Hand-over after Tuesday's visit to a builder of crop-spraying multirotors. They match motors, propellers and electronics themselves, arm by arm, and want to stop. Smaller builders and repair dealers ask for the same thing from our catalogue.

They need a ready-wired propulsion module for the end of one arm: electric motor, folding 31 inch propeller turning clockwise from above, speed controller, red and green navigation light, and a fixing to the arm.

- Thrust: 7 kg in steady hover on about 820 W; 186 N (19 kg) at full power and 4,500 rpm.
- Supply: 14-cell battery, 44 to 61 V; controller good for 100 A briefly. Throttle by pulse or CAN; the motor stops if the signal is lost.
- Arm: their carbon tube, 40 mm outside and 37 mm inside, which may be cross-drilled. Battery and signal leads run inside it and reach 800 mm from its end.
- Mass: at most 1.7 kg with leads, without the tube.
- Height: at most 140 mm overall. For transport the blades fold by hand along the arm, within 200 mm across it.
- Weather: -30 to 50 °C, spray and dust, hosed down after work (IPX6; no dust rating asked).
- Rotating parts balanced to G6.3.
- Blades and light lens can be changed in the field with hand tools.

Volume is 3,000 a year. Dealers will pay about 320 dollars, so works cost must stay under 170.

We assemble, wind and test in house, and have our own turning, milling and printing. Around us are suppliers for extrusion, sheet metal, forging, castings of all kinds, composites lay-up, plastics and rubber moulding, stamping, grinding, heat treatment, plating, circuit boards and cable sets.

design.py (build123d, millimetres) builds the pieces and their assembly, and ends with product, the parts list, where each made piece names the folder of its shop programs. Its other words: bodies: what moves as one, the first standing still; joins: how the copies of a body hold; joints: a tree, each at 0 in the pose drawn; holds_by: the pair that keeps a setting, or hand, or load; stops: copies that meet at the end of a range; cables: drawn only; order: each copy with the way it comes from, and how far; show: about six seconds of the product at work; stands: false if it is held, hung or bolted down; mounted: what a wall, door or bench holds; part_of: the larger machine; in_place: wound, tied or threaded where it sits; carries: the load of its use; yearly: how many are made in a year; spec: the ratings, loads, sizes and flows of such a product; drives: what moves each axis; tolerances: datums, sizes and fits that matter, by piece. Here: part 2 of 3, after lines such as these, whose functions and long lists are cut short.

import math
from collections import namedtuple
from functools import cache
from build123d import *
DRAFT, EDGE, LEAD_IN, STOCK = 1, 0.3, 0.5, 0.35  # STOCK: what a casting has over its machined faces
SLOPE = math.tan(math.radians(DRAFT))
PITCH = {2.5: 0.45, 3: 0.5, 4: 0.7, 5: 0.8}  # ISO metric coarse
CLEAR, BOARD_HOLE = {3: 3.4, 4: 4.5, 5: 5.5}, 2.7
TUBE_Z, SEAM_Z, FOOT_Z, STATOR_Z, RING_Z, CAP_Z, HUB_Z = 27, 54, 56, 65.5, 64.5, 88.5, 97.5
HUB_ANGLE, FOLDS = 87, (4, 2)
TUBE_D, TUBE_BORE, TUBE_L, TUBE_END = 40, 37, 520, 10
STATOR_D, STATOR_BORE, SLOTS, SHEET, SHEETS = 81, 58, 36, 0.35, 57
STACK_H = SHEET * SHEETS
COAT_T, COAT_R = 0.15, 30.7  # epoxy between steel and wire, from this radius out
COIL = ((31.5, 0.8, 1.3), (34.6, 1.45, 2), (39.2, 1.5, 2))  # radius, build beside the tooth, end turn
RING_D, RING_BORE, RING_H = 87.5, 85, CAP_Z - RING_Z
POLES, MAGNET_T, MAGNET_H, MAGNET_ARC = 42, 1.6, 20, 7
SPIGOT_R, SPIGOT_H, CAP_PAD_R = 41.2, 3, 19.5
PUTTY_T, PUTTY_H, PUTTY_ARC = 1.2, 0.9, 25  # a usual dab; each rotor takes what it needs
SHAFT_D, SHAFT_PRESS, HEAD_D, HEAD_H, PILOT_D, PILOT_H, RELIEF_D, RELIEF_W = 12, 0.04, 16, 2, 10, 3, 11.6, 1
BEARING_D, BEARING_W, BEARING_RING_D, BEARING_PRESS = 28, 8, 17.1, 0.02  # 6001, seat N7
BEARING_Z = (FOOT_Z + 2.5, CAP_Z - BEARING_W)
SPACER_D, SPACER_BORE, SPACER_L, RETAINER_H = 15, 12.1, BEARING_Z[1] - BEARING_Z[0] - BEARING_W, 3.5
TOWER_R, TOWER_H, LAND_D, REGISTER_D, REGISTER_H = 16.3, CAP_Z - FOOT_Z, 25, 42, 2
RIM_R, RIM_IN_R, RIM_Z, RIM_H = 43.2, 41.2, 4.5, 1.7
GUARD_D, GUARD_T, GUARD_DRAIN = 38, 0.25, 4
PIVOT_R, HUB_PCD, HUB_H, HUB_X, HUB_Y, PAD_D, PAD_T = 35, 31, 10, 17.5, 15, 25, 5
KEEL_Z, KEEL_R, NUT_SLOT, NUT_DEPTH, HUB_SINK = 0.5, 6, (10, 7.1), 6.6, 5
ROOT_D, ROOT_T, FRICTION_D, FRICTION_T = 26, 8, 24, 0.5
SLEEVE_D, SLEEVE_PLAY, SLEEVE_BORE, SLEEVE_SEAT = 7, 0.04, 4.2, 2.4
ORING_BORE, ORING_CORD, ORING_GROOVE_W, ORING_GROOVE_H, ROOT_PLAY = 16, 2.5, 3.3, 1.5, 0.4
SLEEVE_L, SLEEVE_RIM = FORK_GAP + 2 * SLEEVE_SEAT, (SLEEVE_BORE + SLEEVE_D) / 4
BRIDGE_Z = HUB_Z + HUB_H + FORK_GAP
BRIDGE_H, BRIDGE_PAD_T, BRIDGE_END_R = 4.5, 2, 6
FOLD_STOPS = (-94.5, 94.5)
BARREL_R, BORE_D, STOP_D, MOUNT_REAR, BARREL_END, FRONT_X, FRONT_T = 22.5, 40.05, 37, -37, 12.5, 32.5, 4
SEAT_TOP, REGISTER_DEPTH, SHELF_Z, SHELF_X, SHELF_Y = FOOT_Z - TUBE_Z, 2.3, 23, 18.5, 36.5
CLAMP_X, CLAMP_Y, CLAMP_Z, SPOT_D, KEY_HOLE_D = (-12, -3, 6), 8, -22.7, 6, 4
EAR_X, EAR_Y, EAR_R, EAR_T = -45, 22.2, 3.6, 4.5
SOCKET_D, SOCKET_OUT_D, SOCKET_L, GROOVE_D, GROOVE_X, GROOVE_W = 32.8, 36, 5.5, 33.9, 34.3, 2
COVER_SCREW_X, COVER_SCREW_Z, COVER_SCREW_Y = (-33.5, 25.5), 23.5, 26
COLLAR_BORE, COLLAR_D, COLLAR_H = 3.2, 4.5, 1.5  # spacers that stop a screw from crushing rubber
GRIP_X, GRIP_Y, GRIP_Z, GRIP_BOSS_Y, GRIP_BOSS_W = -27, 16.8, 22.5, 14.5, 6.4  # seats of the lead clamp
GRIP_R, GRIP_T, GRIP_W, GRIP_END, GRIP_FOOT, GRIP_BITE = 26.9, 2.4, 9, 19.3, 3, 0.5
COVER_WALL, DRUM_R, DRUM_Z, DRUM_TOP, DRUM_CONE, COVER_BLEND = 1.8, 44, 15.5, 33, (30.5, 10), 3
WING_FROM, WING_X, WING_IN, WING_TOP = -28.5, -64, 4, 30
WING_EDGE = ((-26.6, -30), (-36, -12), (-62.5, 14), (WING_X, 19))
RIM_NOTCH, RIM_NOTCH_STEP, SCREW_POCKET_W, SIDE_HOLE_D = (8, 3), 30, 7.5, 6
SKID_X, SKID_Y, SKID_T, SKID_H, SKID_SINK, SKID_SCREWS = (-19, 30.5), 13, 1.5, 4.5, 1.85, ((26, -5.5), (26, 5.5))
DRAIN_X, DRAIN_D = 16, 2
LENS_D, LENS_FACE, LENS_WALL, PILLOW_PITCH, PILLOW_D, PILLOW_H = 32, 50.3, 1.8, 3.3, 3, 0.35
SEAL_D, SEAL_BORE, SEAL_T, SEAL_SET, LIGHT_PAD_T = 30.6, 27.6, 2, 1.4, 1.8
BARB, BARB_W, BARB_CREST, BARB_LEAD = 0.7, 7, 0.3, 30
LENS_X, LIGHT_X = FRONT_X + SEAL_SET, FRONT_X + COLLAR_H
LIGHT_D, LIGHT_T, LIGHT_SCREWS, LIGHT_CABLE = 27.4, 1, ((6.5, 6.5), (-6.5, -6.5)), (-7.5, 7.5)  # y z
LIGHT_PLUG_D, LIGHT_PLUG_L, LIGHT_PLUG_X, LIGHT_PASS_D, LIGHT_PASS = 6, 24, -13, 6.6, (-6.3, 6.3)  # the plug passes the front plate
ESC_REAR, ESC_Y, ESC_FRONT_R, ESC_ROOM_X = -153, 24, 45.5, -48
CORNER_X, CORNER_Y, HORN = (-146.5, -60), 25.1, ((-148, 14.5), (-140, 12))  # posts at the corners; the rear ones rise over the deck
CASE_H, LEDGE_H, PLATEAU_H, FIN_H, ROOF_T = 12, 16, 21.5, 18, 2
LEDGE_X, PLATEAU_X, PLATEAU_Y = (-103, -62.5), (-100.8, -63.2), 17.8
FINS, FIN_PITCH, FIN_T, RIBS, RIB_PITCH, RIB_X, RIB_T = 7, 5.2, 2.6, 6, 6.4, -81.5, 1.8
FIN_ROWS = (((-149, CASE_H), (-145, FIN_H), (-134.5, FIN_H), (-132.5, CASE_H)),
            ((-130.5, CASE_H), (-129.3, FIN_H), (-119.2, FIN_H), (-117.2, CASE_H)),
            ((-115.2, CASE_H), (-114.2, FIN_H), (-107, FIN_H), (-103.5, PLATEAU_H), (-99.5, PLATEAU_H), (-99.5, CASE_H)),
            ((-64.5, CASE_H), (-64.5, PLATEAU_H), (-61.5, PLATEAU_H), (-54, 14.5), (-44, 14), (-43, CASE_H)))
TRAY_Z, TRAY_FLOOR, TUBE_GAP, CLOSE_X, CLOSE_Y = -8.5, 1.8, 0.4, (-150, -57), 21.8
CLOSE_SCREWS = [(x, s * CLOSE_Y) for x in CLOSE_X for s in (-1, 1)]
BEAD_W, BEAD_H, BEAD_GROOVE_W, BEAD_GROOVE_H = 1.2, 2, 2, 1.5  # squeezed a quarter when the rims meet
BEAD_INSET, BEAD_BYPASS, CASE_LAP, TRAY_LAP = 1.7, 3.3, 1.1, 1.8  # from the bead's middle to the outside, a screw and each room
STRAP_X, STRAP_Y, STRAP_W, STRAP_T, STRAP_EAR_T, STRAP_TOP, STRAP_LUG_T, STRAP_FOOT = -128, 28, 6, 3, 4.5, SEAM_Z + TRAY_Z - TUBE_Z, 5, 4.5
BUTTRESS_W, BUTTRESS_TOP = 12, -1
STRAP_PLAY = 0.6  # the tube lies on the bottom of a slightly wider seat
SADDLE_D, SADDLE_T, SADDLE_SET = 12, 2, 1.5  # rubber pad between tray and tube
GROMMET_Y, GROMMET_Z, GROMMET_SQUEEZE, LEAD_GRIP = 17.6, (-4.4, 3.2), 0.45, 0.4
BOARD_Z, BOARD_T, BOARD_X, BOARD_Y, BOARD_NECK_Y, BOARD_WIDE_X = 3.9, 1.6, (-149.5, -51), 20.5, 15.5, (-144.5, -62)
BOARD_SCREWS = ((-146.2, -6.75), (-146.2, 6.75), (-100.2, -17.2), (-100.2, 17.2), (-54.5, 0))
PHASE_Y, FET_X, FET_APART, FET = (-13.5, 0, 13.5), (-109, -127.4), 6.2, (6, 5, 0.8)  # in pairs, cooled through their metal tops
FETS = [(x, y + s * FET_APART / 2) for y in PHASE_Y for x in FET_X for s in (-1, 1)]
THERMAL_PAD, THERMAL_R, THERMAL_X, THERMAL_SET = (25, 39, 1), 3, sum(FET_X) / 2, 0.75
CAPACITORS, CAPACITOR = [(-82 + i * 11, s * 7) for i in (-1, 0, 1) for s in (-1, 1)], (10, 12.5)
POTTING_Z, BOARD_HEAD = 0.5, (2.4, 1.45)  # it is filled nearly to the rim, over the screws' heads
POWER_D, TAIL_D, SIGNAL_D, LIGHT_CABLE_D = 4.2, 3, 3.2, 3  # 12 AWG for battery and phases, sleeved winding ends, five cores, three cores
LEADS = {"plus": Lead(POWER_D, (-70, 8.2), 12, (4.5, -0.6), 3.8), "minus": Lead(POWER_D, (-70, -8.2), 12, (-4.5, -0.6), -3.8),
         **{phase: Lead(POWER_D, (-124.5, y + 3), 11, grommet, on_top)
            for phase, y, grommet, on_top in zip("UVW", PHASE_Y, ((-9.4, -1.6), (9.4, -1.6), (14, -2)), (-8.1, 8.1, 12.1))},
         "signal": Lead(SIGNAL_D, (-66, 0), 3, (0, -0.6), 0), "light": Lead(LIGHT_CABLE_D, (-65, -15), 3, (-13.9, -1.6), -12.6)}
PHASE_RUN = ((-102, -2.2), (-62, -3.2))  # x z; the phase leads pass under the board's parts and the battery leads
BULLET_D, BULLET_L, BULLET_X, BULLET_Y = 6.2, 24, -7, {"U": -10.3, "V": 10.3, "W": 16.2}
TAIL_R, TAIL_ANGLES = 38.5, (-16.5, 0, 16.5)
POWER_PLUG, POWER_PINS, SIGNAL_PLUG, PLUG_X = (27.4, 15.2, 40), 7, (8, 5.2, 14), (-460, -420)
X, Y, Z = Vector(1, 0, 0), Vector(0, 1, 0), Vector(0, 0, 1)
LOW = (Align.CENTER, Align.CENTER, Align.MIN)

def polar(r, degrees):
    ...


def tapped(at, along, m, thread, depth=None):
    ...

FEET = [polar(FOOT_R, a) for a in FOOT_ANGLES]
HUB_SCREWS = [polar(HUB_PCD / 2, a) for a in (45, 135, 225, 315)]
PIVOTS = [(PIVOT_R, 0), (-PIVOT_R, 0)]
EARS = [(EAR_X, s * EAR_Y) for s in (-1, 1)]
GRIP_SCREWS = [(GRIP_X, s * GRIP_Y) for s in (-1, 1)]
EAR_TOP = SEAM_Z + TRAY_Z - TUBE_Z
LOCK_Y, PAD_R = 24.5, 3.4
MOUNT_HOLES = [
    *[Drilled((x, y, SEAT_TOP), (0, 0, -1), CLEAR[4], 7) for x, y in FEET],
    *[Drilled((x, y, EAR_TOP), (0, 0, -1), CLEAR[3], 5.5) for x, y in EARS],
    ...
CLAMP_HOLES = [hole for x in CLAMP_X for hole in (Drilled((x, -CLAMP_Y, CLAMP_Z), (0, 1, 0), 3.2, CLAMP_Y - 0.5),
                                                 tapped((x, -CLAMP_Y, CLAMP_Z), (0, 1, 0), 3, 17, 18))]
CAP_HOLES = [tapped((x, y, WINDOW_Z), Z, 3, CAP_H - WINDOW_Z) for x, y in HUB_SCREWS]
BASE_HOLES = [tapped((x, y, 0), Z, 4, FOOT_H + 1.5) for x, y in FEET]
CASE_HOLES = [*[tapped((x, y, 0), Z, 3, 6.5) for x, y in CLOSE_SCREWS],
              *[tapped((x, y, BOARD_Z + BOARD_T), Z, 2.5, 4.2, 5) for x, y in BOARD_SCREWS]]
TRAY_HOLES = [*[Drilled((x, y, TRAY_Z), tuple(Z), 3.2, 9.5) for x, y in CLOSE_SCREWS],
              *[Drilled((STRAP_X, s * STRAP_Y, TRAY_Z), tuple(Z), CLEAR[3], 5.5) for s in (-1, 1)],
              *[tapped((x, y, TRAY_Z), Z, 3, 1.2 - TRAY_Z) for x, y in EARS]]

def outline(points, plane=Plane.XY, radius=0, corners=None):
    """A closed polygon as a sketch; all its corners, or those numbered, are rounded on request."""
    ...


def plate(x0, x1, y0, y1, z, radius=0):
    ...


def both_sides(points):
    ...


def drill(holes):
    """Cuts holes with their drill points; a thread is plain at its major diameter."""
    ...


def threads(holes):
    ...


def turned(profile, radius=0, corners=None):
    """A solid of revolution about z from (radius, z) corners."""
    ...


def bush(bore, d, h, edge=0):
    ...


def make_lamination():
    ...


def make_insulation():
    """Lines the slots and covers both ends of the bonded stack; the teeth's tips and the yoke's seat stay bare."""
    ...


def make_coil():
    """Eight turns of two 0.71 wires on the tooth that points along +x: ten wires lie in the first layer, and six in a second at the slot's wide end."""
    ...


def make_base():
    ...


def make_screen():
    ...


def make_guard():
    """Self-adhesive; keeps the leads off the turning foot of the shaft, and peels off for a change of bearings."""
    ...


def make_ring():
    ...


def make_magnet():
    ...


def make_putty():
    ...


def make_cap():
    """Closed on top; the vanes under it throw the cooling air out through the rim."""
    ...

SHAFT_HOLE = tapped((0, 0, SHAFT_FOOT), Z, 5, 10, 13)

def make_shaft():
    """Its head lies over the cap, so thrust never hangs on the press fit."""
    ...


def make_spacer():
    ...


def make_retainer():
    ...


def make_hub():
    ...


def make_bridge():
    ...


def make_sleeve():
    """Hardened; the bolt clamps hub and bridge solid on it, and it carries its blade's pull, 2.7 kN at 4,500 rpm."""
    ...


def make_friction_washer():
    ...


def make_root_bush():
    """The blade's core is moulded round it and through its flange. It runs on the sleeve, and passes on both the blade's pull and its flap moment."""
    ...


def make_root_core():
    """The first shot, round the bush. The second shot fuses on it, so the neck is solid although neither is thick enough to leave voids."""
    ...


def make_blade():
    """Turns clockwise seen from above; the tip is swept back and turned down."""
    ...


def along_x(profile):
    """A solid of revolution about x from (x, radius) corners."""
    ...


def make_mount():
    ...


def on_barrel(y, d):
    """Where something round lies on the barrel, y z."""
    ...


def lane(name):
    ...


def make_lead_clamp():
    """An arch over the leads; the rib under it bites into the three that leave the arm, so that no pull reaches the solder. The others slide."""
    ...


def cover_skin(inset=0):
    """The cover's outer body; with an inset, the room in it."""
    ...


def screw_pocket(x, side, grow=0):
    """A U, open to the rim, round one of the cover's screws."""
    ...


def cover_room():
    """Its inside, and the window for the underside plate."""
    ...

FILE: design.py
@cache
def make_cover():
    with BuildPart() as part:
        add(cover_skin())
        add(cover_room(), mode=Mode.SUBTRACT)
        # The wings sweep up beside the controller
        edge = [*WING_EDGE, (WING_X, 40), (-80, 40), (-80, -30)]
        extrude(outline(edge, Plane.XZ), 50, both=True, mode=Mode.SUBTRACT)
        # Air notches round the rim
        with Locations((0, 0, DRUM_TOP)), PolarLocations(DRUM_R, 9, -4 * RIM_NOTCH_STEP, 9 * RIM_NOTCH_STEP):
            Box(7, RIM_NOTCH[0], 2 * RIM_NOTCH[1], mode=Mode.SUBTRACT)
        for s in (-1, 1):
            for x in COVER_SCREW_X:
                extrude(screw_pocket(x, s), 25, s * Y, mode=Mode.SUBTRACT)
        with BuildSketch(Plane.XZ):
            Circle(SIDE_HOLE_D / 2)
            with Locations(*[(x, COVER_SCREW_Z) for x in COVER_SCREW_X]):
                Circle(COLLAR_D / 2)
        extrude(amount=50, both=True, mode=Mode.SUBTRACT)
        # Notches in the window's edge let a key reach the clamp screws
        with BuildSketch(Plane.XZ):
            with Locations(*[(x, CLAMP_Z - KEY_HOLE_D / 2) for x in CLAMP_X]):
                SlotCenterToCenter(KEY_HOLE_D, KEY_HOLE_D, rotation=90)
        extrude(amount=50, mode=Mode.SUBTRACT)
        add(along_x([(30, 0), (30, LENS_D / 2), (LENS_FACE + 1, LENS_D / 2), (LENS_FACE + 1, 0)]), mode=Mode.SUBTRACT)
    return part.part


def skid_room():
    return extrude(plate(SKID_X[0] + SKID_T, SKID_X[1] - SKID_T, SKID_T - SKID_Y, SKID_Y - SKID_T, SKID_H, 1.5), SKID_H - SKID_T, -Z, taper=DRAFT, mode=Mode.PRIVATE)


def make_skid():
    """Closes the cover's window under the clamp; the module stands on it."""
    with BuildPart() as part:
        extrude(plate(*SKID_X, -SKID_Y, SKID_Y, SKID_H, 3), SKID_H, -Z, taper=DRAFT)
        fillet(part.edges().group_by(Axis.Z)[0], 0.8)
        add(skid_room(), mode=Mode.SUBTRACT)
        with Locations((DRAIN_X, 0)):
            Hole(DRAIN_D / 2)
        with Locations(*SKID_SCREWS):
            add(turned([(0, 1), (4.3, 1), (3.4, SKID_H), (0, SKID_H)]))
            add(turned([(0, 0), (3.45, 0), (3.45, 0.1), (CLEAR[3] / 2, SKID_SINK), (CLEAR[3] / 2 + 0.05, SKID_H), (0, SKID_H)]), mode=Mode.SUBTRACT)  # ISO 10642 M3
    return part.part


CREST_Z = GROOVE_X + GROOVE_W - LENS_X - (LENS_D / 2 + BARB - SOCKET_D / 2)  # the groove's edge bears on a 45 degree ramp above it


def make_lens():
    r, length = LENS_D / 2, LENS_FACE - LENS_X
    with BuildPart() as part:
        add(turned([(r - LENS_WALL + 0.2, 0), (r - 0.03, 0), (r, CREST_Z), (r - 0.15, length - 0.4), (r - 0.55, length), (0, length),
                    (0, length - LENS_WALL), (r - LENS_WALL - 0.8, length - LENS_WALL), (r - LENS_WALL - 0.05, length - LENS_WALL - 0.8)]))
        # Two barbs snap into the mount's groove; the socket leaves the skirt room to go oval
        span, root, crest = math.degrees(BARB_W / r), BARB + 0.1, CREST_Z - BARB_CREST
        barb = [(r - 0.1, crest - root / math.tan(math.radians(BARB_LEAD))), (r + BARB, crest), (r + BARB, CREST_Z), (r - 0.1, CREST_Z + root)]
        for angle in (0, 180):
            revolve(outline(barb, Plane.XZ.rotated((0, 0, angle - span / 2))), Axis.Z, span)
        # Small pillow lenses spread the light
        grid = [(i * PILLOW_PITCH, j * PILLOW_PITCH) for i in range(-4, 5) for j in range(-4, 5) if math.hypot(i, j) * PILLOW_PITCH + PILLOW_D / 2 < r - 0.6]
        with BuildPart(mode=Mode.PRIVATE) as pillow:
            ball = (PILLOW_D ** 2 / 4 + PILLOW_H ** 2) / (2 * PILLOW_H)
            with Locations((0, 0, PILLOW_H - ball)):
                Sphere(ball)
            split(bisect_by=Plane.XY)
        with Locations(*[(x, y, length) for x, y in grid]):
            add(pillow.part)
    return part.part


def make_light_seal():
    """Closed-cell foam under the lens's skirt, within the ledge that sets its squeeze; drawn unsqueezed."""
    return bush(SEAL_BORE, SEAL_D, SEAL_T)


def make_light_pad():
    """Leads the board's heat into the mount, and seals round the cable and the spacers; drawn unsqueezed."""
    with BuildPart() as part:
        with BuildSketch():
            Circle(LIGHT_D / 2)
            with Locations(*LIGHT_SCREWS):
                Circle((COLLAR_D - LEAD_GRIP) / 2, mode=Mode.SUBTRACT)
            with Locations(LIGHT_CABLE):
                Circle((LIGHT_CABLE_D - LEAD_GRIP) / 2, mode=Mode.SUBTRACT)
        extrude(amount=LIGHT_PAD_T)
    return part.part


def make_light_board():
    with BuildPart() as part:
        with BuildSketch():
            Circle(LIGHT_D / 2)
            with Locations(*LIGHT_SCREWS):
                Circle(BOARD_HOLE / 2, mode=Mode.SUBTRACT)
            with Locations(LIGHT_CABLE):
                Circle(LIGHT_CABLE_D / 2 + 0.1, mode=Mode.SUBTRACT)
        extrude(amount=LIGHT_T)
    return part.part


def strap_outline():
    """Across the tube, y z: it hugs the tube, spreads to two lugs and stands on a foot."""
    outer, end, lug, foot = TUBE_D / 2 + STRAP_T, STRAP_Y + STRAP_W / 2, STRAP_TOP - STRAP_LUG_T, -TUBE_Z
    with BuildSketch() as sketch:
        Circle(outer)
        Polygon(*both_sides([polar(outer - 0.02, -8), (STRAP_Y - 2.5, lug), (end, lug), (end, STRAP_TOP)]), align=None)
        Polygon(*both_sides([(STRAP_FOOT, foot), (STRAP_FOOT, -TUBE_D / 2)]), align=None)
        with Locations((0, STRAP_PLAY / 2)):
            Circle((TUBE_D + STRAP_PLAY) / 2, mode=Mode.SUBTRACT)
        with Locations((0, STRAP_TOP)):
            Rectangle(80, 20, align=(Align.CENTER, Align.MIN), mode=Mode.SUBTRACT)
            Rectangle(24, 10, mode=Mode.SUBTRACT)
    return sketch.sketch


STRAP_HOLES = [tapped((0, s * STRAP_Y, STRAP_TOP), -Z, 3, STRAP_LUG_T + 1.2) for s in (-1, 1)]


def make_strap():
    with BuildPart() as part:
        extrude(Plane.YZ * strap_outline(), STRAP_W / 2, both=True)
        with BuildSketch():
            SlotCenterToCenter(2 * STRAP_Y, STRAP_W, rotation=90)
        extrude(amount=30, both=True, mode=Mode.INTERSECT)
        drill(STRAP_HOLES)
    return part.part


# ---------------------------------------------------------------- controller

def esc_outline(grow=0):
    """Posts stand proud at its corners, and its front is hollowed round the motor."""
    (x0, x1), step = CORNER_X, CORNER_Y - ESC_Y
    side = [(ESC_REAR - grow, CORNER_Y), (x0, CORNER_Y), (x0 + step, ESC_Y), (x1 - step, ESC_Y), (x1, CORNER_Y), (-30, CORNER_Y)]
    with BuildSketch() as sketch:
        add(outline([*[(x, -y - grow) for x, y in side], *[(x, y + grow) for x, y in reversed(side)]]))
        Circle(ESC_FRONT_R - grow, mode=Mode.SUBTRACT)
        fillet(sketch.vertices().group_by(Axis.X)[0], 3 + grow)
        fillet(sketch.vertices().group_by(Axis.X)[-1], 2 + grow)
    return sketch.sketch


def within_bead(grow=0):
    """The area that the middle of the seal goes round; it passes inside the four screws."""
    rear, wide, neck, slant = ESC_REAR + BEAD_INSET, ESC_Y - BEAD_INSET, CLOSE_Y - BEAD_BYPASS, BEAD_BYPASS * math.sqrt(2)
    x0, x1 = CLOSE_X[0] + slant - CLOSE_Y, CLOSE_X[1] - slant + CLOSE_Y
    side = [(rear, rear - x0), (x0 + wide, wide), (x1 - wide, wide), (x1 - neck, neck), (ESC_ROOM_X + CASE_LAP, neck)]
    with BuildSketch() as sketch:
        add(outline([*[(x, -y) for x, y in side], *reversed(side)], radius=3))
        if grow:
            offset(amount=grow)
    return sketch.sketch


def bead_band(width):
    return within_bead(width / 2) - within_bead(-width / 2)


def grommet_outline(grow=0):
    low, high = GROMMET_Z
    return both_sides([(GROMMET_Y - 0.6 + grow, low - grow), (GROMMET_Y + grow, -STOCK), (GROMMET_Y + grow, STOCK), (GROMMET_Y - 0.6 + grow, high + grow)])


BOSS_Z = BOARD_Z + BOARD_T
SINK_Z = BOSS_Z + FET[2] + THERMAL_SET


def sink_outline(z):
    x, y = (size / 2 + EDGE for size in THERMAL_PAD[:2])
    return plate(THERMAL_X - x, THERMAL_X + x, -y, y, z, THERMAL_R + EDGE)


@cache
def case_room(stock=0):
    """As machined; with stock, as cast."""
    with BuildPart() as part:
        extrude(Pos(0, 0, -STOCK) * within_bead(-CASE_LAP), CASE_H - ROOF_T + STOCK, Z, taper=1.5)
        # Headroom for the capacitors
        extrude(plate(LEDGE_X[0] + 2.6, LEDGE_X[1] - 2.2, 3.2 - ESC_Y, ESC_Y - 3.2, CASE_H - ROOF_T, 1.5), LEDGE_H - CASE_H, Z, taper=2)
        extrude(plate(PLATEAU_X[0] + 1.9, PLATEAU_X[1] - 1.9, 2 - PLATEAU_Y, PLATEAU_Y - 2, LEDGE_H - ROOF_T, 1.5), PLATEAU_H - LEDGE_H, Z, taper=2)
        # The roof comes down on the transistors, and bosses on the board
        half = THERMAL_PAD[0] / 2 + 1
        extrude(plate(THERMAL_X - half, THERMAL_X + half, -ESC_Y, ESC_Y, SINK_Z - STOCK), CASE_H, Z, taper=-3, mode=Mode.SUBTRACT)
        if not stock:
            extrude(sink_outline(SINK_Z), STOCK, -Z)
        with Locations(*BOARD_SCREWS):
            add(turned([(0, BOSS_Z - stock), (2.6, BOSS_Z - stock), (3, PLATEAU_H - ROOF_T), (0, PLATEAU_H - ROOF_T)]), mode=Mode.SUBTRACT)
        for x, y in BOARD_SCREWS[2:4]:
            extrude(plate(x - 2, x + 2, y, 2 * y, BOSS_Z + 1), LEDGE_H, Z, taper=-1.5, mode=Mode.SUBTRACT)
        extrude(outline(grommet_outline(), Plane.YZ.offset(ESC_ROOM_X - 1)), 10, X)
        split(bisect_by=Plane.XY.offset(-stock), keep=Keep.TOP)
    return part.part


@cache
def case_casting():
    with BuildPart() as fins:
        with BuildSketch(Plane.YZ.offset(ESC_REAR)):
            with GridLocations(FIN_PITCH, 0, FINS, 1):
                Polygon(*both_sides([(FIN_T / 2, CASE_H - 0.5), (FIN_T / 2 - 0.45, PLATEAU_H + 1)]), align=None)
        extrude(amount=120)
        with BuildSketch(Plane.XZ) as rows:
            for row in FIN_ROWS:
                add(outline([(x, z - 0.5 * (z == CASE_H)) for x, z in row]))
            fillet([v for v in rows.vertices() if abs(v.Y - FIN_H) < 0.01 and v.X < -110], 1.5)
        extrude(amount=ESC_Y, both=True, mode=Mode.INTERSECT)
        Cone(ESC_FRONT_R + 0.6, ESC_FRONT_R + 1.4, PLATEAU_H, align=LOW, mode=Mode.SUBTRACT)
    with BuildPart() as ribs:
        with BuildSketch(Plane.XZ):
            with Locations((RIB_X, 0)), GridLocations(RIB_PITCH, 0, RIBS, 1):
                Polygon(*both_sides([(RIB_T / 2, LEDGE_H - 0.5), (RIB_T / 2 - 0.25, PLATEAU_H + 1)]), align=None)
        extrude(amount=ESC_Y, both=True)
        slope = both_sides([(ESC_Y - 0.5, LEDGE_H - 0.5), (ESC_Y - 0.6, LEDGE_H + 0.2), (PLATEAU_Y + 1.2, PLATEAU_H)])
        extrude(outline(slope, Plane.YZ), -ESC_REAR, -X, mode=Mode.INTERSECT)
    with BuildPart() as over_decks:
        for x, end in zip(LEDGE_X, (-160, -30)):
            lean = math.copysign(0.2, end - x)
            extrude(outline([(x + lean, CASE_H), (x - lean, LEDGE_H + 1), (end, LEDGE_H + 1), (end, CASE_H)], Plane.XZ), 30, both=True)
        for s in (-1, 1):
            horn = outline([(-160, CASE_H), (-160, HORN[0][1]), *HORN], Plane.XZ.offset(s * (CLOSE_Y - BEAD_BYPASS + 1)))
            extrude(horn, 10, -s * Y, mode=Mode.SUBTRACT)
    with BuildPart() as part:
        extrude(Pos(0, 0, -STOCK) * esc_outline(), LEDGE_H + STOCK, Z, taper=DRAFT)
        add(over_decks.part, mode=Mode.SUBTRACT)
        extrude(plate(*PLATEAU_X, -PLATEAU_Y, PLATEAU_Y, LEDGE_H, 1), PLATEAU_H - LEDGE_H, Z, taper=3)
        add(fins.part)
        add(ribs.part)
        add(case_room(STOCK), mode=Mode.SUBTRACT)
    return part.part


def make_case():
    with BuildPart() as part:
        add(case_casting())
        # Rim, bosses and the seat for the thermal pad are milled in one set-up
        split(bisect_by=Plane.XY, keep=Keep.TOP)
        extrude(sink_outline(SINK_Z), 1, -Z, mode=Mode.SUBTRACT)
        with Locations(*[(x, y, BOSS_Z - 1) for x, y in BOARD_SCREWS]):
            Cylinder(3, 1, align=LOW, mode=Mode.SUBTRACT)
        drill(CASE_HOLES)
    return part.part


def tray_groove(wall=0):
    """It clears the tube, which bears only on the rubber pad in the pocket over the strap."""
    r, ends, pocket, top = TUBE_D / 2 + TUBE_GAP + wall, (ESC_REAR - 5, -30), SADDLE_D / 2 + 0.4 + wall, TUBE_D / 2 + SADDLE_SET + wall
    with BuildPart() as part:
        with Locations((0, 0, TUBE_Z - SEAM_Z)):
            add(along_x([(ends[0], 0), (ends[0], r), (ends[1], r), (ends[1], 0)]))
            with Locations((STRAP_X, 0)):
                add(turned([(0, top - 5), (pocket + 0.5, top - 5), (pocket, top), (0, top)]))
    return part.part


@cache
def tray_casting():
    height = STOCK - TRAY_Z
    with BuildPart() as room:
        extrude(Pos(0, 0, STOCK) * within_bead(-TRAY_LAP), height - TRAY_FLOOR, -Z, taper=1.5)
        add(tray_groove(TRAY_FLOOR), mode=Mode.SUBTRACT)
        extrude(outline(grommet_outline(), Plane.YZ.offset(ESC_ROOM_X - 1)), 10, X)
    with BuildPart() as part:
        extrude(Pos(0, 0, TRAY_Z) * esc_outline(-TRAY_Z * SLOPE), height, Z, taper=DRAFT)
        # Ears for the strap, each on a buttress
        with BuildSketch(Plane.XY.offset(TRAY_Z)):
            with Locations((STRAP_X, 0)):
                SlotCenterToCenter(2 * STRAP_Y, 2 * EAR_R, rotation=90)
        extrude(amount=STRAP_EAR_T, taper=2)
        extrude(plate(STRAP_X - BUTTRESS_W / 2, STRAP_X + BUTTRESS_W / 2, -CORNER_Y, CORNER_Y, TRAY_Z, 1), BUTTRESS_TOP - TRAY_Z, Z, taper=2)
        add(room.part, mode=Mode.SUBTRACT)
        add(tray_groove(), mode=Mode.SUBTRACT)
    return part.part


def make_tray():
    with BuildPart() as part:
        add(tray_casting())
        # The milled rim closes metal to metal on the case's, and the groove sets the bead's squeeze
        split(bisect_by=Plane.XY, keep=Keep.BOTTOM)
        extrude(bead_band(BEAD_GROOVE_W), BEAD_GROOVE_H, -Z, mode=Mode.SUBTRACT)
        drill(TRAY_HOLES)
    return part.part


GROMMET_X = (ESC_ROOM_X - 0.2, -ESC_FRONT_R)


def make_gasket():
    """A bead for the tray's groove, in one with the block at its front that grips the seven leads; drawn unsqueezed."""
    with BuildPart() as part:
        extrude(Pos(0, 0, -(BEAD_GROOVE_H + BEAD_H) / 2) * bead_band(BEAD_W), BEAD_H, Z)
        with BuildSketch(Plane.YZ.offset(GROMMET_X[0])):
            add(outline(grommet_outline(GROMMET_SQUEEZE)))
        extrude(amount=GROMMET_X[1] - GROMMET_X[0])
        with BuildSketch(Plane.YZ.offset(GROMMET_X[0])):
            for wire in LEADS.values():
                with Locations(wire.grommet):
                    Circle((wire.d - LEAD_GRIP) / 2)
        extrude(amount=10, mode=Mode.SUBTRACT)
    return part.part


def board_outline():
    (x0, x1), (w0, w1) = BOARD_X, BOARD_WIDE_X
    side = [(x0, BOARD_NECK_Y), (w0, BOARD_NECK_Y), (w0, BOARD_Y), (w1, BOARD_Y), (w1, BOARD_NECK_Y), (x1, BOARD_NECK_Y)]
    return outline([*[(x, -y) for x, y in side], *reversed(side)], radius=1.5)


def make_controller_board():
    with BuildPart() as part:
        with BuildSketch():
            add(board_outline())
            with Locations(*BOARD_SCREWS):
                Circle(BOARD_HOLE / 2, mode=Mode.SUBTRACT)
        extrude(amount=BOARD_T)
    return part.part


def make_thermal_pad():
    with BuildPart() as part:
        with BuildSketch():
            RectangleRounded(*THERMAL_PAD[:2], THERMAL_R)
        extrude(amount=THERMAL_PAD[2])
    return part.part


# ---------------------------------------------------------------- bought pieces

def make_mosfet():
    with BuildPart() as part:
        Box(*FET, align=LOW)
    return part.part


def make_capacitor():
    d, h = CAPACITOR
    with BuildPart() as part:
        Cylinder(d / 2, h, align=LOW)
        fillet(part.edges().sort_by(Axis.Z)[-1], 0.6)
        Box(d + 0.3, d + 0.3, 1.5, align=LOW)
    return part.part


def jog(a, b):
    """Two equal arcs between two places where a lead runs along x."""
    a, b = Vector(a), Vector(b)
    way = (b - a).normalized()
    return [(a, X), ((a + b) / 2, 2 * way.X * way - X), (b, X)]


def from_board(name):
    """From its pad, where it is soldered flat, to the grommet's inner face."""
    wire = LEADS[name]
    (x, y), (gy, gz), under = wire.pad, wire.grommet, SEAM_Z + BOARD_Z - wire.d / 2
    run = [(px, py, SEAM_Z + pz) for (px, pz), py in zip(PHASE_RUN, (y, gy))] if name in BULLET_Y else []
    stops = [(x + wire.pad_l / 2, y, under), *run, (GROMMET_X[0], gy, SEAM_Z + gz)]
    return [((x, y, under), X), (stops[0], X), *[point for a, b in zip(stops, stops[1:]) for point in jog(a, b)[1:]]]


def lead_room(name):
    """What a lead takes of the potting."""
    places = [(Vector(at) - Z * SEAM_Z, way) for at, way in from_board(name)[:4]]
    with BuildPart() as part:
        with BuildLine():
            Line(places[0][0] - X * LEADS[name].pad_l / 2, places[1][0])
            for (a, way), (b, _) in zip(places[1:], places[2:]):
                TangentArc(a, b, tangent=way)
        with BuildSketch(Plane(places[0][0] - X * LEADS[name].pad_l / 2, z_dir=X)):
            Circle(LEADS[name].d / 2 + 0.15)
        sweep()
    return part.part


def make_potting():
    """Poured into the upturned case until it covers both sides of the board and every solder joint; the small parts that it closes round are left off."""
    with BuildPart() as part:
        add(case_room())
        extrude(plate(ESC_REAR, GROMMET_X[0], -ESC_Y, ESC_Y, POTTING_Z), PLATEAU_H, Z, mode=Mode.INTERSECT)
        extrude(Pos(0, 0, BOARD_Z) * board_outline(), BOARD_T, Z, mode=Mode.SUBTRACT)
        with Locations(*[(x, y, BOSS_Z) for x, y in CAPACITORS]):
            add(make_capacitor(), mode=Mode.SUBTRACT)
        with Locations(*[(x, y, BOSS_Z) for x, y in FETS]):
            add(make_mosfet(), mode=Mode.SUBTRACT)
        with Locations((THERMAL_X, 0, SINK_Z - THERMAL_SET)):
            add(make_thermal_pad(), mode=Mode.SUBTRACT)
        with Locations(*[(x, y, BOARD_Z - BOARD_HEAD[1]) for x, y in BOARD_SCREWS]):
            Cylinder(*BOARD_HEAD, align=LOW, mode=Mode.SUBTRACT)
        add([lead_room(name) for name in LEADS], mode=Mode.SUBTRACT)
    return part.part


def make_tube():
    with BuildPart() as part:
        add(along_x([(-TUBE_L, TUBE_BORE / 2), (-TUBE_L, TUBE_D / 2), (0, TUBE_D / 2), (0, TUBE_BORE / 2)]))
        with BuildSketch(Plane.XZ):
            with Locations((-TUBE_END, 0), (-TUBE_L, 0)):
                Circle(1.6)
        extrude(amount=TUBE_D, both=True, mode=Mode.SUBTRACT)
    return part.part


def make_power_plug():  # QS8, keyed by two cut corners
    w, h, length = POWER_PLUG
    with BuildPart() as part:
        extrude(outline([(-w / 2, -h / 2), (w / 2 - 3, -h / 2), (w / 2, 3 - h / 2), (w / 2, h / 2 - 3), (w / 2 - 3, h / 2), (-w / 2, h / 2)], Plane.YZ), length, -X)
        with BuildSketch(Plane.YZ.offset(-length)):
            with Locations((-POWER_PINS, 0), (POWER_PINS, 0)):
                Circle(4)
        extrude(amount=10, mode=Mode.SUBTRACT)
    return part.part


def make_signal_plug():  # two rows of three at 2.54 mm
    w, h, length = SIGNAL_PLUG
    with BuildPart() as part:
        Box(length, w, h, align=(Align.MAX, Align.CENTER, Align.CENTER))
        with BuildSketch(Plane.YZ.offset(-length)):
            with GridLocations(2.54, 2.54, 3, 2):
                Rectangle(1, 1)
        extrude(amount=6, mode=Mode.SUBTRACT)
    return part.part


def inline_plug(d, length, lead_d, tail_d):
    return along_x([(0, 0), (0, lead_d / 2), (1, d / 2), (length - 1, d / 2), (length, tail_d / 2), (length, 0)])


def make_bullet():  # a mated pair of 4 mm bullet connectors in its sleeve
    return inline_plug(BULLET_D, BULLET_L, POWER_D, TAIL_D)


def make_light_plug():  # a mated pair
    return inline_plug(LIGHT_PLUG_D, LIGHT_PLUG_L, LIGHT_CABLE_D, LIGHT_CABLE_D)


def in_the_gutter(x, y, d):
    """Where a connector lies between the barrel and the side wall."""
    return Vector(x, *on_barrel(y, d)) + Z * TUBE_Z


def make_oring():
    with BuildPart() as part:
        Torus((ORING_BORE + ORING_CORD) / 2, ORING_CORD / 2)
    return part.part


def make_saddle():  # self-adhesive rubber bumper
    return turned([(0, 0), (SADDLE_D / 2, 0), (SADDLE_D / 2, -SADDLE_T), (0, -SADDLE_T)], 0.6, [2])


def make_collar():
    return bush(COLLAR_BORE, COLLAR_D, COLLAR_H)


def in_the_tube(x, plug):
    """Where a plug lies on the bottom of the tube's bore."""
    return x, 0, TUBE_Z - math.sqrt((TUBE_BORE / 2) ** 2 - (plug[0] / 2) ** 2) + plug[1] / 2


def make_bearing_inner():
    return bush(SHAFT_D, BEARING_RING_D, BEARING_W)


def make_bearing_outer():
    return bush(BEARING_RING_D + 0.6, BEARING_D, BEARING_W, 0.3)


def screw(m, length, head, key, key_z):
    """A socket screw: its head's (radius, z) corners on a plain shank."""
    with BuildPart() as part:
        tip = 0.12 * m
        add(turned([(0, -length), (m / 2 - tip, -length), (m / 2, tip - length), *head, (0, head[-1][1])]))
        with BuildSketch(Plane.XY.offset(key_z)):
            RegularPolygon(key / 2, 6, major_radius=False)
        extrude(amount=m, mode=Mode.SUBTRACT)
    return part.part


def cap_screw(m, length):  # ISO 4762
    r, key = {3: (2.75, 2.5), 4: (3.5, 3)}[m]
    return screw(m, length, [(m / 2, 0), (r, 0), (r, 0.9 * m), (0.9 * r, m)], key, 0.45 * m)


def button_screw(m, length):  # ISO 7380
    r, h, key = {2.5: (2.35, 1.4, 1.5), 3: (2.85, 1.65, 2)}[m]
    return screw(m, length, [(m / 2, 0), (r, 0), (r, 0.15 * h), (0.9 * r, 0.45 * h), (0.7 * r, 0.78 * h), (0.45 * r, h)], key, 0.4 * h)


def flanged_screw(length):  # ISO 7380-2 M3
    return screw(3, length, [(1.5, 0), (3.45, 0), (3.45, 0.6), (2.6, 0.7), (2.1, 1.3), (1.3, 1.65)], 2, 0.65)


def sunk_screw(m, length):  # ISO 10642
    r, key = 1.12 * m, {3: 2, 5: 3}[m]
    return screw(m, length, [(m / 2, m / 2 - r), (r, 0)], key, -0.44 * m)


def make_lock_nut():  # ISO 10511 M4
    with BuildPart() as part:
        with BuildSketch():
            RegularPolygon(3.5, 6, major_radius=False)
        extrude(amount=3.2)
        add(turned([(0, 3.2), (3.3, 3.2), (3.3, 4.4), (2.8, 5), (0, 5)]))
        Hole(2)
    return part.part


def make_washer():  # ISO 7089 M4
    return bush(4.3, 9, 0.8)


def make_wave_washer():  # DIN 137 M4
    return bush(4.3, 9, 0.5)


def pointing(at, way):
    """Where a screw stands whose shank points that way."""
    return Plane(at, z_dir=-Vector(way)).location


ON_TUBE, ON_SEAM = Location((0, 0, TUBE_Z)), Location((0, 0, SEAM_Z))
SPUN = Rotation(0, 0, HUB_ANGLE)
AT_PIVOTS = [SPUN * Rotation(0, 0, turn) * Location((PIVOT_R, 0, 0)) for turn in (0, 180)]
ROOT_Z, BRIDGE_TOP, BOARD_TOP = BRIDGE_Z - FRICTION_T - ROOT_T / 2, BRIDGE_Z + BRIDGE_H, SEAM_Z + BOSS_Z
BULLETS = {phase: in_the_gutter(BULLET_X, y, BULLET_D) for phase, y in BULLET_Y.items()}

LIGHT_PLUG_AT = in_the_gutter(LIGHT_PLUG_X, -BULLET_Y["W"], LIGHT_PLUG_D)


def on_front(x):
    return ON_TUBE * Plane.YZ.offset(x).location


def lifted(z):
    return Location((0, 0, z))


if __name__ == "__main__":
    lamination, coil, magnet, blade = make_lamination(), make_coil(), make_magnet(), make_blade()
    inner_ring, outer_ring, mosfet, capacitor = make_bearing_inner(), make_bearing_outer(), make_mosfet(), make_capacitor()
    sleeve, friction, nut, washer, wave = make_sleeve(), make_friction_washer(), make_lock_nut(), make_washer(), make_wave_washer()
    m3x10, m3x16, m4x12, m4x25 = cap_screw(3, 10), cap_screw(3, 16), cap_screw(4, 12), cap_screw(4, 25)
    button_m3x6, button_m3x10, button_m3x14, flanged_m3x8 = button_screw(3, 6), button_screw(3, 10), button_screw(3, 14), flanged_screw(8)
    button_m25x5, button_m25x6, sunk_m3x10 = button_screw(2.5, 5), button_screw(2.5, 6), sunk_screw(3, 10)
    oring, collar, bullet, root_bush, putty = make_oring(), make_collar(), make_bullet(), make_root_bush(), make_putty()
    root_core = make_root_core()
    assembly = Compound(children=[
        ON_TUBE * make_mount(),  # Mount-1
        Location((TUBE_END, 0, TUBE_Z)) * make_tube(),  # Carbon tube-1
        *[ON_TUBE * pointing((x, -CLAMP_Y, CLAMP_Z), Y) * m3x16 for x in CLAMP_X],  # Clamp screw
        *[ON_TUBE * pointing((0, s * LOCK_Y, 0), -s * Y) * button_m3x6 for s in (-1, 1)],  # Tube lock screw
        ON_TUBE * make_cover(),  # Cover-1
        *[ON_TUBE * pointing((x, s * COVER_SCREW_Y, COVER_SCREW_Z), -s * Y) * collar for x in COVER_SCREW_X for s in (-1, 1)],  # Cover spacer
        *[ON_TUBE * pointing((x, s * (COVER_SCREW_Y + COLLAR_H), COVER_SCREW_Z), -s * Y) * flanged_m3x8 for x in COVER_SCREW_X for s in (-1, 1)],  # Cover screw
        lifted(0) * make_skid(),  # Underside plate-1
        *[pointing((x, y, 0.19), Z) * sunk_m3x10 for x, y in SKID_SCREWS],  # Plate screw
        on_front(FRONT_X - (SEAL_T - SEAL_SET) / 2) * make_light_seal(),  # Light seal-1
        on_front(FRONT_X - (LIGHT_PAD_T - COLLAR_H) / 2) * make_light_pad(),  # Light thermal pad-1
        *[ON_TUBE * pointing((FRONT_X, y, z), -X) * collar for y, z in LIGHT_SCREWS],  # Light spacer
        on_front(LIGHT_X) * make_light_board(),  # Light board-1
        *[ON_TUBE * pointing((LIGHT_X + LIGHT_T, y, z), -X) * button_m25x6 for y, z in LIGHT_SCREWS],  # Light screw
        on_front(LENS_X) * make_lens(),  # Lens-1
        Location((GRIP_X, 0, TUBE_Z)) * make_lead_clamp(),  # Lead clamp-1
        *[ON_TUBE * pointing((x, y, GRIP_Z + GRIP_FOOT), -Z) * button_m25x6 for x, y in GRIP_SCREWS],  # Lead clamp screw
        *[Location(at) * bullet for at in BULLETS.values()],  # Phase connector
        Location(LIGHT_PLUG_AT) * make_light_plug(),  # Light plug-1
        lifted(FOOT_Z) * make_base(),  # Motor base-1
        lifted(FOOT_Z - REGISTER_H - GUARD_T) * make_guard(),  # Lead guard-1
        *[ON_TUBE * pointing((x, y, SHELF_Z), Z) * m4x12 for x, y in FEET],  # Motor screw
        Location((0, 0, FOOT_Z + RIM_Z), (0, 0, 180)) * make_screen(),  # Air screen-1
        *[lifted(STATOR_Z + k * SHEET) * lamination for k in range(SHEETS)],  # Stator lamination
        lifted(STATOR_Z + STACK_H / 2) * make_insulation(),  # Stator insulation-1
        *[Location((0, 0, STATOR_Z + STACK_H / 2), (0, 0, k * 360 / SLOTS)) * coil for k in range(SLOTS)],  # Stator coil
        *[lifted(z) * outer_ring for z in BEARING_Z],  # Bearing outer ring
        *[lifted(z) * inner_ring for z in BEARING_Z],  # Bearing inner ring
        lifted(BEARING_Z[0] + BEARING_W) * make_spacer(),  # Bearing spacer-1
        lifted(CAP_Z) * make_shaft(),  # Rotor shaft-1
        lifted(BEARING_Z[0] - RETAINER_H) * make_retainer(),  # Retaining washer-1
        pointing((0, 0, BEARING_Z[0] - RETAINER_H), Z) * sunk_screw(5, 12),  # Shaft screw-1
        SPUN * lifted(CAP_Z) * make_cap(),  # Fan cap-1
        lifted(RING_Z) * make_ring(),  # Rotor ring-1
        *[SPUN * Location((0, 0, STATOR_Z), (0, 0, k * 360 / POLES)) * magnet for k in range(POLES)],  # Rotor magnet
        Location((SPIGOT_R - RING_BORE / 2, 0, CAP_Z - PUTTY_H)) * putty,  # Balancing putty-1
        Location((0, 0, STATOR_Z - PUTTY_H), (0, 0, 180)) * putty,  # Balancing putty-2
        SPUN * lifted(HUB_Z) * make_hub(),  # Propeller hub-1
        *[SPUN * pointing((x, y, HUB_Z + HUB_H - HUB_SINK), -Z) * m3x10 for x, y in HUB_SCREWS],  # Hub screw
        SPUN * lifted(BRIDGE_Z) * make_bridge(),  # Hub bridge-1
        *[at * lifted(HUB_Z + HUB_H - SLEEVE_SEAT) * sleeve for at in AT_PIVOTS],  # Pivot sleeve
        *[at * lifted(HUB_Z + HUB_H + (ROOT_PLAY - ORING_GROOVE_H) / 2) * oring for at in AT_PIVOTS],  # Friction O-ring
        *[at * lifted(z) * friction for at in AT_PIVOTS for z in (HUB_Z + HUB_H + ROOT_PLAY, BRIDGE_Z - FRICTION_T)],  # Friction washer
        *[at * Location((0, 0, ROOT_Z), (0, 0, fold)) * blade for at, fold in zip(AT_PIVOTS, FOLDS)],  # Propeller blade
        *[at * Location((0, 0, ROOT_Z), (0, 0, fold)) * root_core for at, fold in zip(AT_PIVOTS, FOLDS)],  # Root core
        *[at * Location((0, 0, ROOT_Z), (0, 0, fold)) * root_bush for at, fold in zip(AT_PIVOTS, FOLDS)],  # Root bush
        *[at * lifted(BRIDGE_TOP) * washer for at in AT_PIVOTS],  # Pivot washer
        *[at * lifted(BRIDGE_TOP + 0.8) * wave for at in AT_PIVOTS],  # Pivot wave washer
        *[at * lifted(BRIDGE_TOP + 1.3) * m4x25 for at in AT_PIVOTS],  # Pivot bolt
        *[at * Location((0, 0, HUB_Z + NUT_DEPTH), (180, 0, 0)) * nut for at in AT_PIVOTS],  # Pivot lock nut
        ON_SEAM * make_case(),  # Controller case-1
        ON_SEAM * make_tray(),  # Controller tray-1
        ON_SEAM * make_gasket(),  # Controller gasket-1
        lifted(SEAM_Z + BOARD_Z) * make_controller_board(),  # Controller board-1
        *[Location((x, y, BOARD_TOP)) * mosfet for x, y in FETS],  # MOSFET
        *[Location((x, y, BOARD_TOP)) * capacitor for x, y in CAPACITORS],  # Bus capacitor
        Location((THERMAL_X, 0, BOARD_TOP + FET[2] - (THERMAL_PAD[2] - THERMAL_SET) / 2)) * make_thermal_pad(),  # Thermal pad-1
        ON_SEAM * make_potting(),  # Potting-1
        *[ON_SEAM * pointing((x, y, BOARD_Z), Z) * button_m25x5 for x, y in BOARD_SCREWS],  # Board screw
        *[ON_SEAM * pointing((x, y, TRAY_Z), Z) * button_m3x14 for x, y in CLOSE_SCREWS],  # Case screw
        *[ON_TUBE * pointing((x, y, EAR_TOP - EAR_T), Z) * m3x10 for x, y in EARS],  # Controller screw
        Location((STRAP_X, 0, TUBE_Z + TUBE_D / 2 + SADDLE_SET)) * make_saddle(),  # Saddle pad-1
        Location((STRAP_X, 0, TUBE_Z)) * make_strap(),  # Tube strap-1
        *[ON_SEAM * pointing((STRAP_X, s * STRAP_Y, TRAY_Z + STRAP_EAR_T), -Z) * button_m3x10 for s in (-1, 1)],  # Strap screw
        Location(in_the_tube(PLUG_X[0], POWER_PLUG)) * make_power_plug(),  # Power plug-1
        Location(in_the_tube(PLUG_X[1], SIGNAL_PLUG)) * make_signal_plug(),  # Signal plug-1
    ])


ALU, CAST, NYLON = "aluminium 6061-T6", "aluminium A380", "PA6-GF30"
BLACK, ANODISED, BLACK_ZINC, STAINLESS = "#1c1c1e paint", "#1c1c1e anodised", "#1c1c1e zinc flake", "stainless steel"


def made(folder, material, finish, **more):
    return {"folder": folder, "material": material, "finish": finish, **more}


def bought(name, finish, **more):
    return {"bought": name, "finish": finish, **more}


def copies(name, count, first=1):
    return [f"{name}-{k}" for k in range(first, first + count)]


def put(names, way, travel):
    return {"put": [names] if isinstance(names, str) else names, "from": list(way), "travel": travel}


def start(name):
    return {"put": [name]}


def lead(d, finish, *points):
    return {"d": d, "finish": finish, "through": [["frame", [round(v, 2) for v in at], [round(v, 3) for v in way]] for at, way in points]}


def to_clamp(name):
    """Through the grommet, down on the barrel and under the lead clamp."""
    (gy, gz), (y, z) = LEADS[name].grommet, lane(name)
    return [*from_board(name), *jog((GROMMET_X[1], gy, SEAM_Z + gz), (GRIP_X - GRIP_W / 3, y, TUBE_Z + z))]


def to_plug(name, plug):
    """Along the barrel's crown, round the tube's end, and back through its bore."""
    (y, z), turn, r = lane(name), BARREL_END - 0.5, 13.5
    u_turn = [((turn + polar(r, a)[0], y, TUBE_Z + z - r + polar(r, a)[1]), (polar(1, a)[1], 0, -polar(1, a)[0])) for a in range(90, -91, -45)]
    return [*to_clamp(name), *u_turn, ((MOUNT_REAR, y, TUBE_Z + z - 2 * r), -X), (plug, -X)]


def to_connector(name, at):
    y, z = lane(name)
    return [*to_clamp(name), *jog((GRIP_X + GRIP_W / 3, y, TUBE_Z + z), at)]


def to_winding(phase, angle):
    """From its connector up between two arms of the motor's base; every second tooth belongs to the next phase."""
    return [(BULLETS[phase] + X * BULLET_L, X), ((*polar(TAIL_R, angle), STATOR_Z - COAT_T - COIL[-1][2]), Z)]


def to_light():
    """The light's own short lead, from the plug to its board."""
    y, z = LIGHT_CABLE
    return [*jog(LIGHT_PLUG_AT + X * LIGHT_PLUG_L, (FRONT_X - FRONT_T + 0.5, y, TUBE_Z + z)), ((LIGHT_X + LIGHT_T, y, TUBE_Z + z), X)]


def sleeve_seats(face, way):
    """What is held close on both seats, which are sunk that way into the face."""
    return [feature for x, y in PIVOTS for feature in ({"at": [x, y, face + way * SLEEVE_SEAT / 2], "d": SLEEVE_D, "size": "H8", "position": 0.04},
                                                       {"at": [x, SLEEVE_RIM, face + way * SLEEVE_SEAT], "place": 0.03})]


POWER_AT, SIGNAL_AT = in_the_tube(PLUG_X[0], POWER_PLUG), in_the_tube(PLUG_X[1], SIGNAL_PLUG)
LAMINATIONS, COILS, MAGNETS = copies("Stator lamination", SHEETS), copies("Stator coil", SLOTS), copies("Rotor magnet", POLES)
PUTTY, MOSFETS = copies("Balancing putty", 2), copies("MOSFET", len(FETS))
UP, DOWN = (0, 0, 1), (0, 0, -1)

product = {
    "name": "Drone propulsion arm module, 14S, 31 inch folding propeller",
    "yearly": 3000,
    "part_of": "agricultural multirotor drone",
    "stands": False,
    "mounted": ["Carbon tube-1"],
    "pieces": {
        "Mount": made("mount", CAST, BLACK, threads=threads(MOUNT_HOLES + CLAMP_HOLES)),
        "Cover": made("cover", "silicone", "#ff5f0f rubber"),
        "Underside plate": made("underside_plate", NYLON, "#1c1c1e plastic"),
        "Lead clamp": made("lead_clamp", NYLON, "#1c1c1e plastic"),
        "Lead guard": made("lead_guard", "PET", "white plastic"),
        "Light seal": made("light_seal", "foam", "grey rubber"),  # closed-cell EPDM
        "Light thermal pad": made("light_thermal_pad", "silicone", "#6f8fb8 rubber"),  # soft, ceramic-filled gap pad
        "Light board": made("light_board", "FR4", "white plastic"),
        "Lens": made("lens", "PC", "clear"),
        "Motor base": made("motor_base", CAST, BLACK, threads=threads(BASE_HOLES)),
        "Air screen": made("air_screen", "stainless steel 304", "blackened steel"),
        "Stator lamination": made("stator_lamination", "electrical steel M270-35A", "steel"),  # the strip comes with self-bonding varnish
        "Bearing spacer": made("bearing_spacer", "stainless steel 303", STAINLESS),
        "Rotor shaft": made("rotor_shaft", "stainless steel 420", STAINLESS, threads=threads([SHAFT_HOLE])),
        "Retaining washer": made("retaining_washer", "stainless steel 303", STAINLESS),
        "Fan cap": made("fan_cap", ALU, ANODISED, threads=threads(CAP_HOLES)),
        "Rotor ring": made("rotor_ring", "mild steel S235", "#e4e5e9 paint"),
        "Propeller hub": made("propeller_hub", ALU, ANODISED),  # its pilot bore is reamed after anodising
        "Hub bridge": made("hub_bridge", ALU, ANODISED),
        "Pivot sleeve": made("pivot_sleeve", "stainless steel 420", STAINLESS),
        "Friction washer": made("friction_washer", "acetal (POM)", "#1c1c1e plastic"),
        "Root bush": made("root_bush", "phosphor bronze", "bronze"),
        "Root core": made("root_core", NYLON, "#3b3b3f plastic"),
        "Propeller blade": made("propeller_blade", NYLON, "#3b3b3f plastic"),
        "Controller case": made("controller_case", CAST, BLACK, threads=threads(CASE_HOLES)),
        "Controller tray": made("controller_tray", CAST, BLACK, threads=threads(TRAY_HOLES)),
        "Controller gasket": made("controller_gasket", "silicone", "black rubber"),
        "Controller board": made("controller_board", "FR4", "green plastic"),
        "Thermal pad": made("thermal_pad", "silicone", "#6f8fb8 rubber"),  # soft, ceramic-filled, insulating gap pad of 6 W/m K
        "Tube strap": made("tube_strap", ALU, ANODISED, threads=threads(STRAP_HOLES)),
        "Carbon tube": bought("carbon fibre tube 40 x 37, 3K twill, ground to 40 -0.1, cut and cross-drilled", "#161618 plastic", material="carbon fibre", grams=150),
        "Stator insulation": bought("epoxy resin insulating powder, class H, fused on the stack 0.15 thick", "#1f7a4d plastic", material="epoxy", grams=4),
        "Stator coil": bought("enamelled copper wire 2 x 0.71, class 200, 8 turns wound on the tooth", "copper", material="copper", grams=3.1),
        "Balancing putty": bought("two-part epoxy resin putty for balancing", "#3a78c8 plastic", material="epoxy", grams=0.04),
        "Rotor magnet": bought("arc magnet N45SH 20 x 5 x 1.6, nickel plated", "nickel", material="neodymium", grams=1.2),
        # Two stainless 6001-2RS C3; balls and seals aren't drawn
        "Bearing outer ring": bought("BEARING 6001", STAINLESS),
        "Bearing inner ring": bought("BEARING 6001", STAINLESS),
        "MOSFET": bought("MOSFET BSC040N10NS5SC 100 V 140 A, 5 x 6, with a metal top for cooling", "black plastic", material="epoxy", grams=0.1),
        "Bus capacitor": bought("hybrid polymer capacitor 100 uF 80 V, high-ripple series, 10 x 12.5", "aluminium", material="aluminium", grams=1.5),
        "Potting": bought("two-part heat-conducting silicone potting compound", "grey rubber", material="silicone", grams=48),
        "Phase connector": bought("4 mm gold-plated bullet connector, 80 A, a mated pair sealed in adhesive-lined heat-shrink sleeve", "black plastic", material="brass", grams=2.6),
        "Light plug": bought("waterproof in-line plug, keyed, three poles, 2 A, IP67, a mated pair", "black plastic", material="PA6", grams=1.5),
        "Friction O-ring": bought("ORING 16x2.5", "black rubber"),  # EPDM, 60 Shore A: 120 N on the root, 0.4 N m of friction
        "Saddle pad": bought("FOOT 12x2", "black rubber"),
        "Cover spacer": bought("spacer 3.2 x 4.5 x 1.5", STAINLESS, material="stainless steel", grams=0.1),
        "Light spacer": bought("spacer 3.2 x 4.5 x 1.5", STAINLESS, material="stainless steel", grams=0.1),
        "Power plug": bought("QS8-S anti-spark power plug, keyed, two poles, 110 A continuous", "black plastic", material="PA6", grams=20),
        "Signal plug": bought("signal plug, keyed, 2 x 3 pins at 2.54 mm", "black plastic", material="PA6", grams=1),
        # Screws in metal threads go in with medium thread lock
        "Clamp screw": bought("ISO4762 M3x16", BLACK_ZINC),  # 0.6 N m, 1 kN each
        "Tube lock screw": bought("ISO7380 M3x6", BLACK_ZINC),
        "Cover screw": bought("flanged button screw ISO 7380-2 M3x8", STAINLESS, material="stainless steel", grams=0.6,
                              threads=[{"male": True, "d": 3, "pitch": PITCH[3], "from": [0, 0, 0], "to": [0, 0, -8]}]),
        "Plate screw": bought("ISO10642 M3x10", STAINLESS),
        "Light screw": bought("ISO7380 M2.5x6", STAINLESS),  # with neutral silicone sealant in place of thread lock, which crazes the lens
        "Lead clamp screw": bought("ISO7380 M2.5x6", STAINLESS),
        "Motor screw": bought("ISO4762 M4x12", STAINLESS),
        "Shaft screw": bought("ISO10642 M5x12", STAINLESS),
        "Hub screw": bought("ISO4762 M3x10", BLACK_ZINC),
        "Pivot washer": bought("ISO7089 M4", STAINLESS),
        "Pivot wave washer": bought("DIN137 M4", STAINLESS),
        "Pivot bolt": bought("ISO4762 M4x25", STAINLESS),
        "Pivot lock nut": bought("ISO10511 M4", "zinc steel"),
        "Board screw": bought("ISO7380 M2.5x5", STAINLESS),
        "Case screw": bought("ISO7380 M3x14", STAINLESS),
        "Controller screw": bought("ISO4762 M3x10", STAINLESS),
        "Strap screw": bought("ISO7380 M3x10", STAINLESS),
    },
    "bodies": {
        "frame": ["Mount-1"],
        "rotor": ["Fan cap-1", "Rotor ring-1", *MAGNETS, *PUTTY, "Rotor shaft-1", *copies("Bearing inner ring", 2), "Bearing spacer-1", "Retaining washer-1",
                  "Shaft screw-1", "Propeller hub-1", *copies("Hub screw", 4), "Hub bridge-1", *copies("Pivot sleeve", 2), *copies("Friction washer", 4),
                  *copies("Friction O-ring", 2), *copies("Pivot washer", 2), *copies("Pivot wave washer", 2), *copies("Pivot bolt", 2), *copies("Pivot lock nut", 2)],
        "blade 1": ["Propeller blade-1", "Root core-1", "Root bush-1"],
        "blade 2": ["Propeller blade-2", "Root core-2", "Root bush-2"],
    },
    "joins": [
        ["Mount-1", "Carbon tube-1", "clamp"],  # with barrier paste between carbon and aluminium
        ["Lens-1", "Mount-1", "snap"],
        ["Air screen-1", "Motor base-1", "glue"],
        ["Lead guard-1", "Motor base-1", "glue"],
        ["Saddle pad-1", "Controller tray-1", "glue"],
        *[[sheet, "Motor base-1", "glue"] for sheet in LAMINATIONS],
        *[[sheet, under, "glue"] for under, sheet in zip(LAMINATIONS, LAMINATIONS[1:])],
        *[["Stator insulation-1", sheet, "glue"] for sheet in (LAMINATIONS[0], LAMINATIONS[-1])],
        *[[coil, "Stator insulation-1", "glue"] for coil in COILS],  # wound on and varnished
        *[[ring, "Motor base-1", "press"] for ring in copies("Bearing outer ring", 2)],  # retaining compound keeps them tight when hot
        ["Rotor shaft-1", "Fan cap-1", "press"],
        ["Rotor ring-1", "Fan cap-1", "glue"],
        *[[filling, "Controller case-1", "glue"] for filling in ("Thermal pad-1", "Potting-1")],  # the pad is tacky and the potting cures on
        *[[magnet, "Rotor ring-1", "glue"] for magnet in MAGNETS],
        *[[dab, land, "glue"] for dab, land in zip(PUTTY, ("Fan cap-1", "Rotor ring-1"))],
        *[[f"{shot}-{k}", f"{insert}-{k}", "overmould"] for k in (1, 2)
          for shot, insert in (("Root core", "Root bush"), ("Propeller blade", "Root core"), ("Propeller blade", "Root bush"))],
        *[[part, "Controller board-1", "solder"] for part in MOSFETS + copies("Bus capacitor", 6)],
    ],
    "joints": [
        {"name": "rotor", "type": "hinge", "on": "frame", "moves": "rotor", "at": [0, 0, CAP_Z], "axis": DOWN},
        # The folds' friction comes from the O-ring under each lower washer; in flight the blades' pull holds them out
        *[{"name": f"fold {k + 1}", "type": "hinge", "on": "rotor", "moves": f"blade {k + 1}", "at": [*polar(PIVOT_R, HUB_ANGLE + 180 * k), ROOT_Z], "axis": UP,
           "range": [stop - FOLDS[k] for stop in FOLD_STOPS], "holds_by": [f"Friction washer-{2 * k + 1}", f"Propeller blade-{k + 1}"]} for k in range(2)],
    ],
    "stops": [{"joint": f"fold {k + 1}", "at": stop - FOLDS[k], "between": [f"Propeller blade-{k + 1}", "Propeller hub-1"]}
              for k in range(2) for stop in FOLD_STOPS],
    # 115 rpm/V, direct drive: 2.4 N m gives 7 kg of thrust, 6.4 N m at 4,500 rpm gives 19 kg
    "drives": [{"joint": "rotor", "by": ["Stator lamination-29", "Rotor ring-1"], "rated": 2.4, "peak": 6.4, "speed": 27000, "brake": False}],
    "carries": [{"on": ["Propeller hub-1"], "newtons": 186, "way": UP}],
    # Rails
    #   Battery, 44 to 61 V, 66 A at full thrust and 100 A briefly: 110 A plug, two 12 AWG leads, J1 under the controller board
    #   12 V, 0.3 A, from a step-down converter: gate drivers, and the light
    #   3.3 V, 0.1 A, from a second step-down converter on 12 V: microcontroller, current amplifiers, CAN transceiver
    # Motor: a bridge of twelve 100 V MOSFETs with three shunts, J2, three 12 AWG leads and 80 A connectors; the angle is estimated, with no encoder
    #   Peak torque takes 77 A, or 63 A rms in each phase; the bridge then gives 47 W to the fins, and its junctions stay near 110 C in air of 50 C
    #   Each phase lead plugs into a tail of the winding; changing two over turns the other way
    #   A phase is three parallel branches of four coils; their links and the star point lie within the end turns and aren't drawn
    # Throttle: pulse or CAN, on J3 and the five-core cable; the motor stops when the signal is lost
    #   The pulse is opto-coupled and CAN's ground has 100 ohms in it, so no battery current returns through the thin cores
    # Light: red and green strings, switched by two small MOSFETs, on J4, the three-core cable and its plug
    # Protection: a surge clamp on the battery, limits on current and heat in the firmware, a 0.2 A fuse for the light;
    #   the battery's own protection and the arming switch belong to the aircraft
    # The power and signal leads are 1,100 mm long, and are drawn only as far as fits in the tube
    "cables": [
        *[lead(POWER_D, f"{colour} rubber", *to_plug(name, (POWER_AT[0], side * POWER_PINS, POWER_AT[2])))
          for name, colour, side in (("plus", "red", 1), ("minus", "black", -1))],
        lead(SIGNAL_D, "grey plastic", *to_plug("signal", SIGNAL_AT)),
        *[lead(POWER_D, f"{colour} rubber", *to_connector(phase, BULLETS[phase])) for phase, colour in zip("UVW", ("blue", "yellow", "orange"))],
        *[lead(TAIL_D, "black rubber", *to_winding(phase, angle)) for phase, angle in zip("UVW", TAIL_ANGLES)],
        lead(LIGHT_CABLE_D, "black rubber", *to_connector("light", LIGHT_PLUG_AT)),
        lead(LIGHT_CABLE_D, "black rubber", *to_light()),
    ],
    "order": [
        # The rotor is balanced on its journals to G6.3, 1.3 g mm in each plane, with putty inside the cap's spigot and under the magnets
        {"group": "rotor", "steps": [start("Fan cap-1"), put("Rotor shaft-1", UP, 45), put("Rotor ring-1", DOWN, 10), put(MAGNETS, DOWN, 25),
                                     {"put": PUTTY, "in_place": "poured"}]},
        # The sheets are stacked on a keyed mandrel and baked to one core, which is coated, wound, varnished and tested at 500 V before it meets the base
        {"group": "stator", "steps": [start(LAMINATIONS[0]), *[put(sheet, UP, 5) for sheet in LAMINATIONS[1:]],
                                      {"put": ["Stator insulation-1"], "in_place": "poured"}, *[{"put": COILS[k::2], "in_place": "wound"} for k in (0, 1)]]},
        {"group": "motor", "steps": [
            start("Motor base-1"), put("Air screen-1", UP, 35), put("@stator", UP, 30),
            put(["Bearing outer ring-2", "Bearing inner ring-2"], UP, 12), put("Bearing spacer-1", DOWN, 30),
            put(["Bearing outer ring-1", "Bearing inner ring-1"], DOWN, 15), put("@rotor", UP, 40),
            put("Retaining washer-1", DOWN, 10), put("Shaft screw-1", DOWN, 15), put("Lead guard-1", DOWN, 5)]},
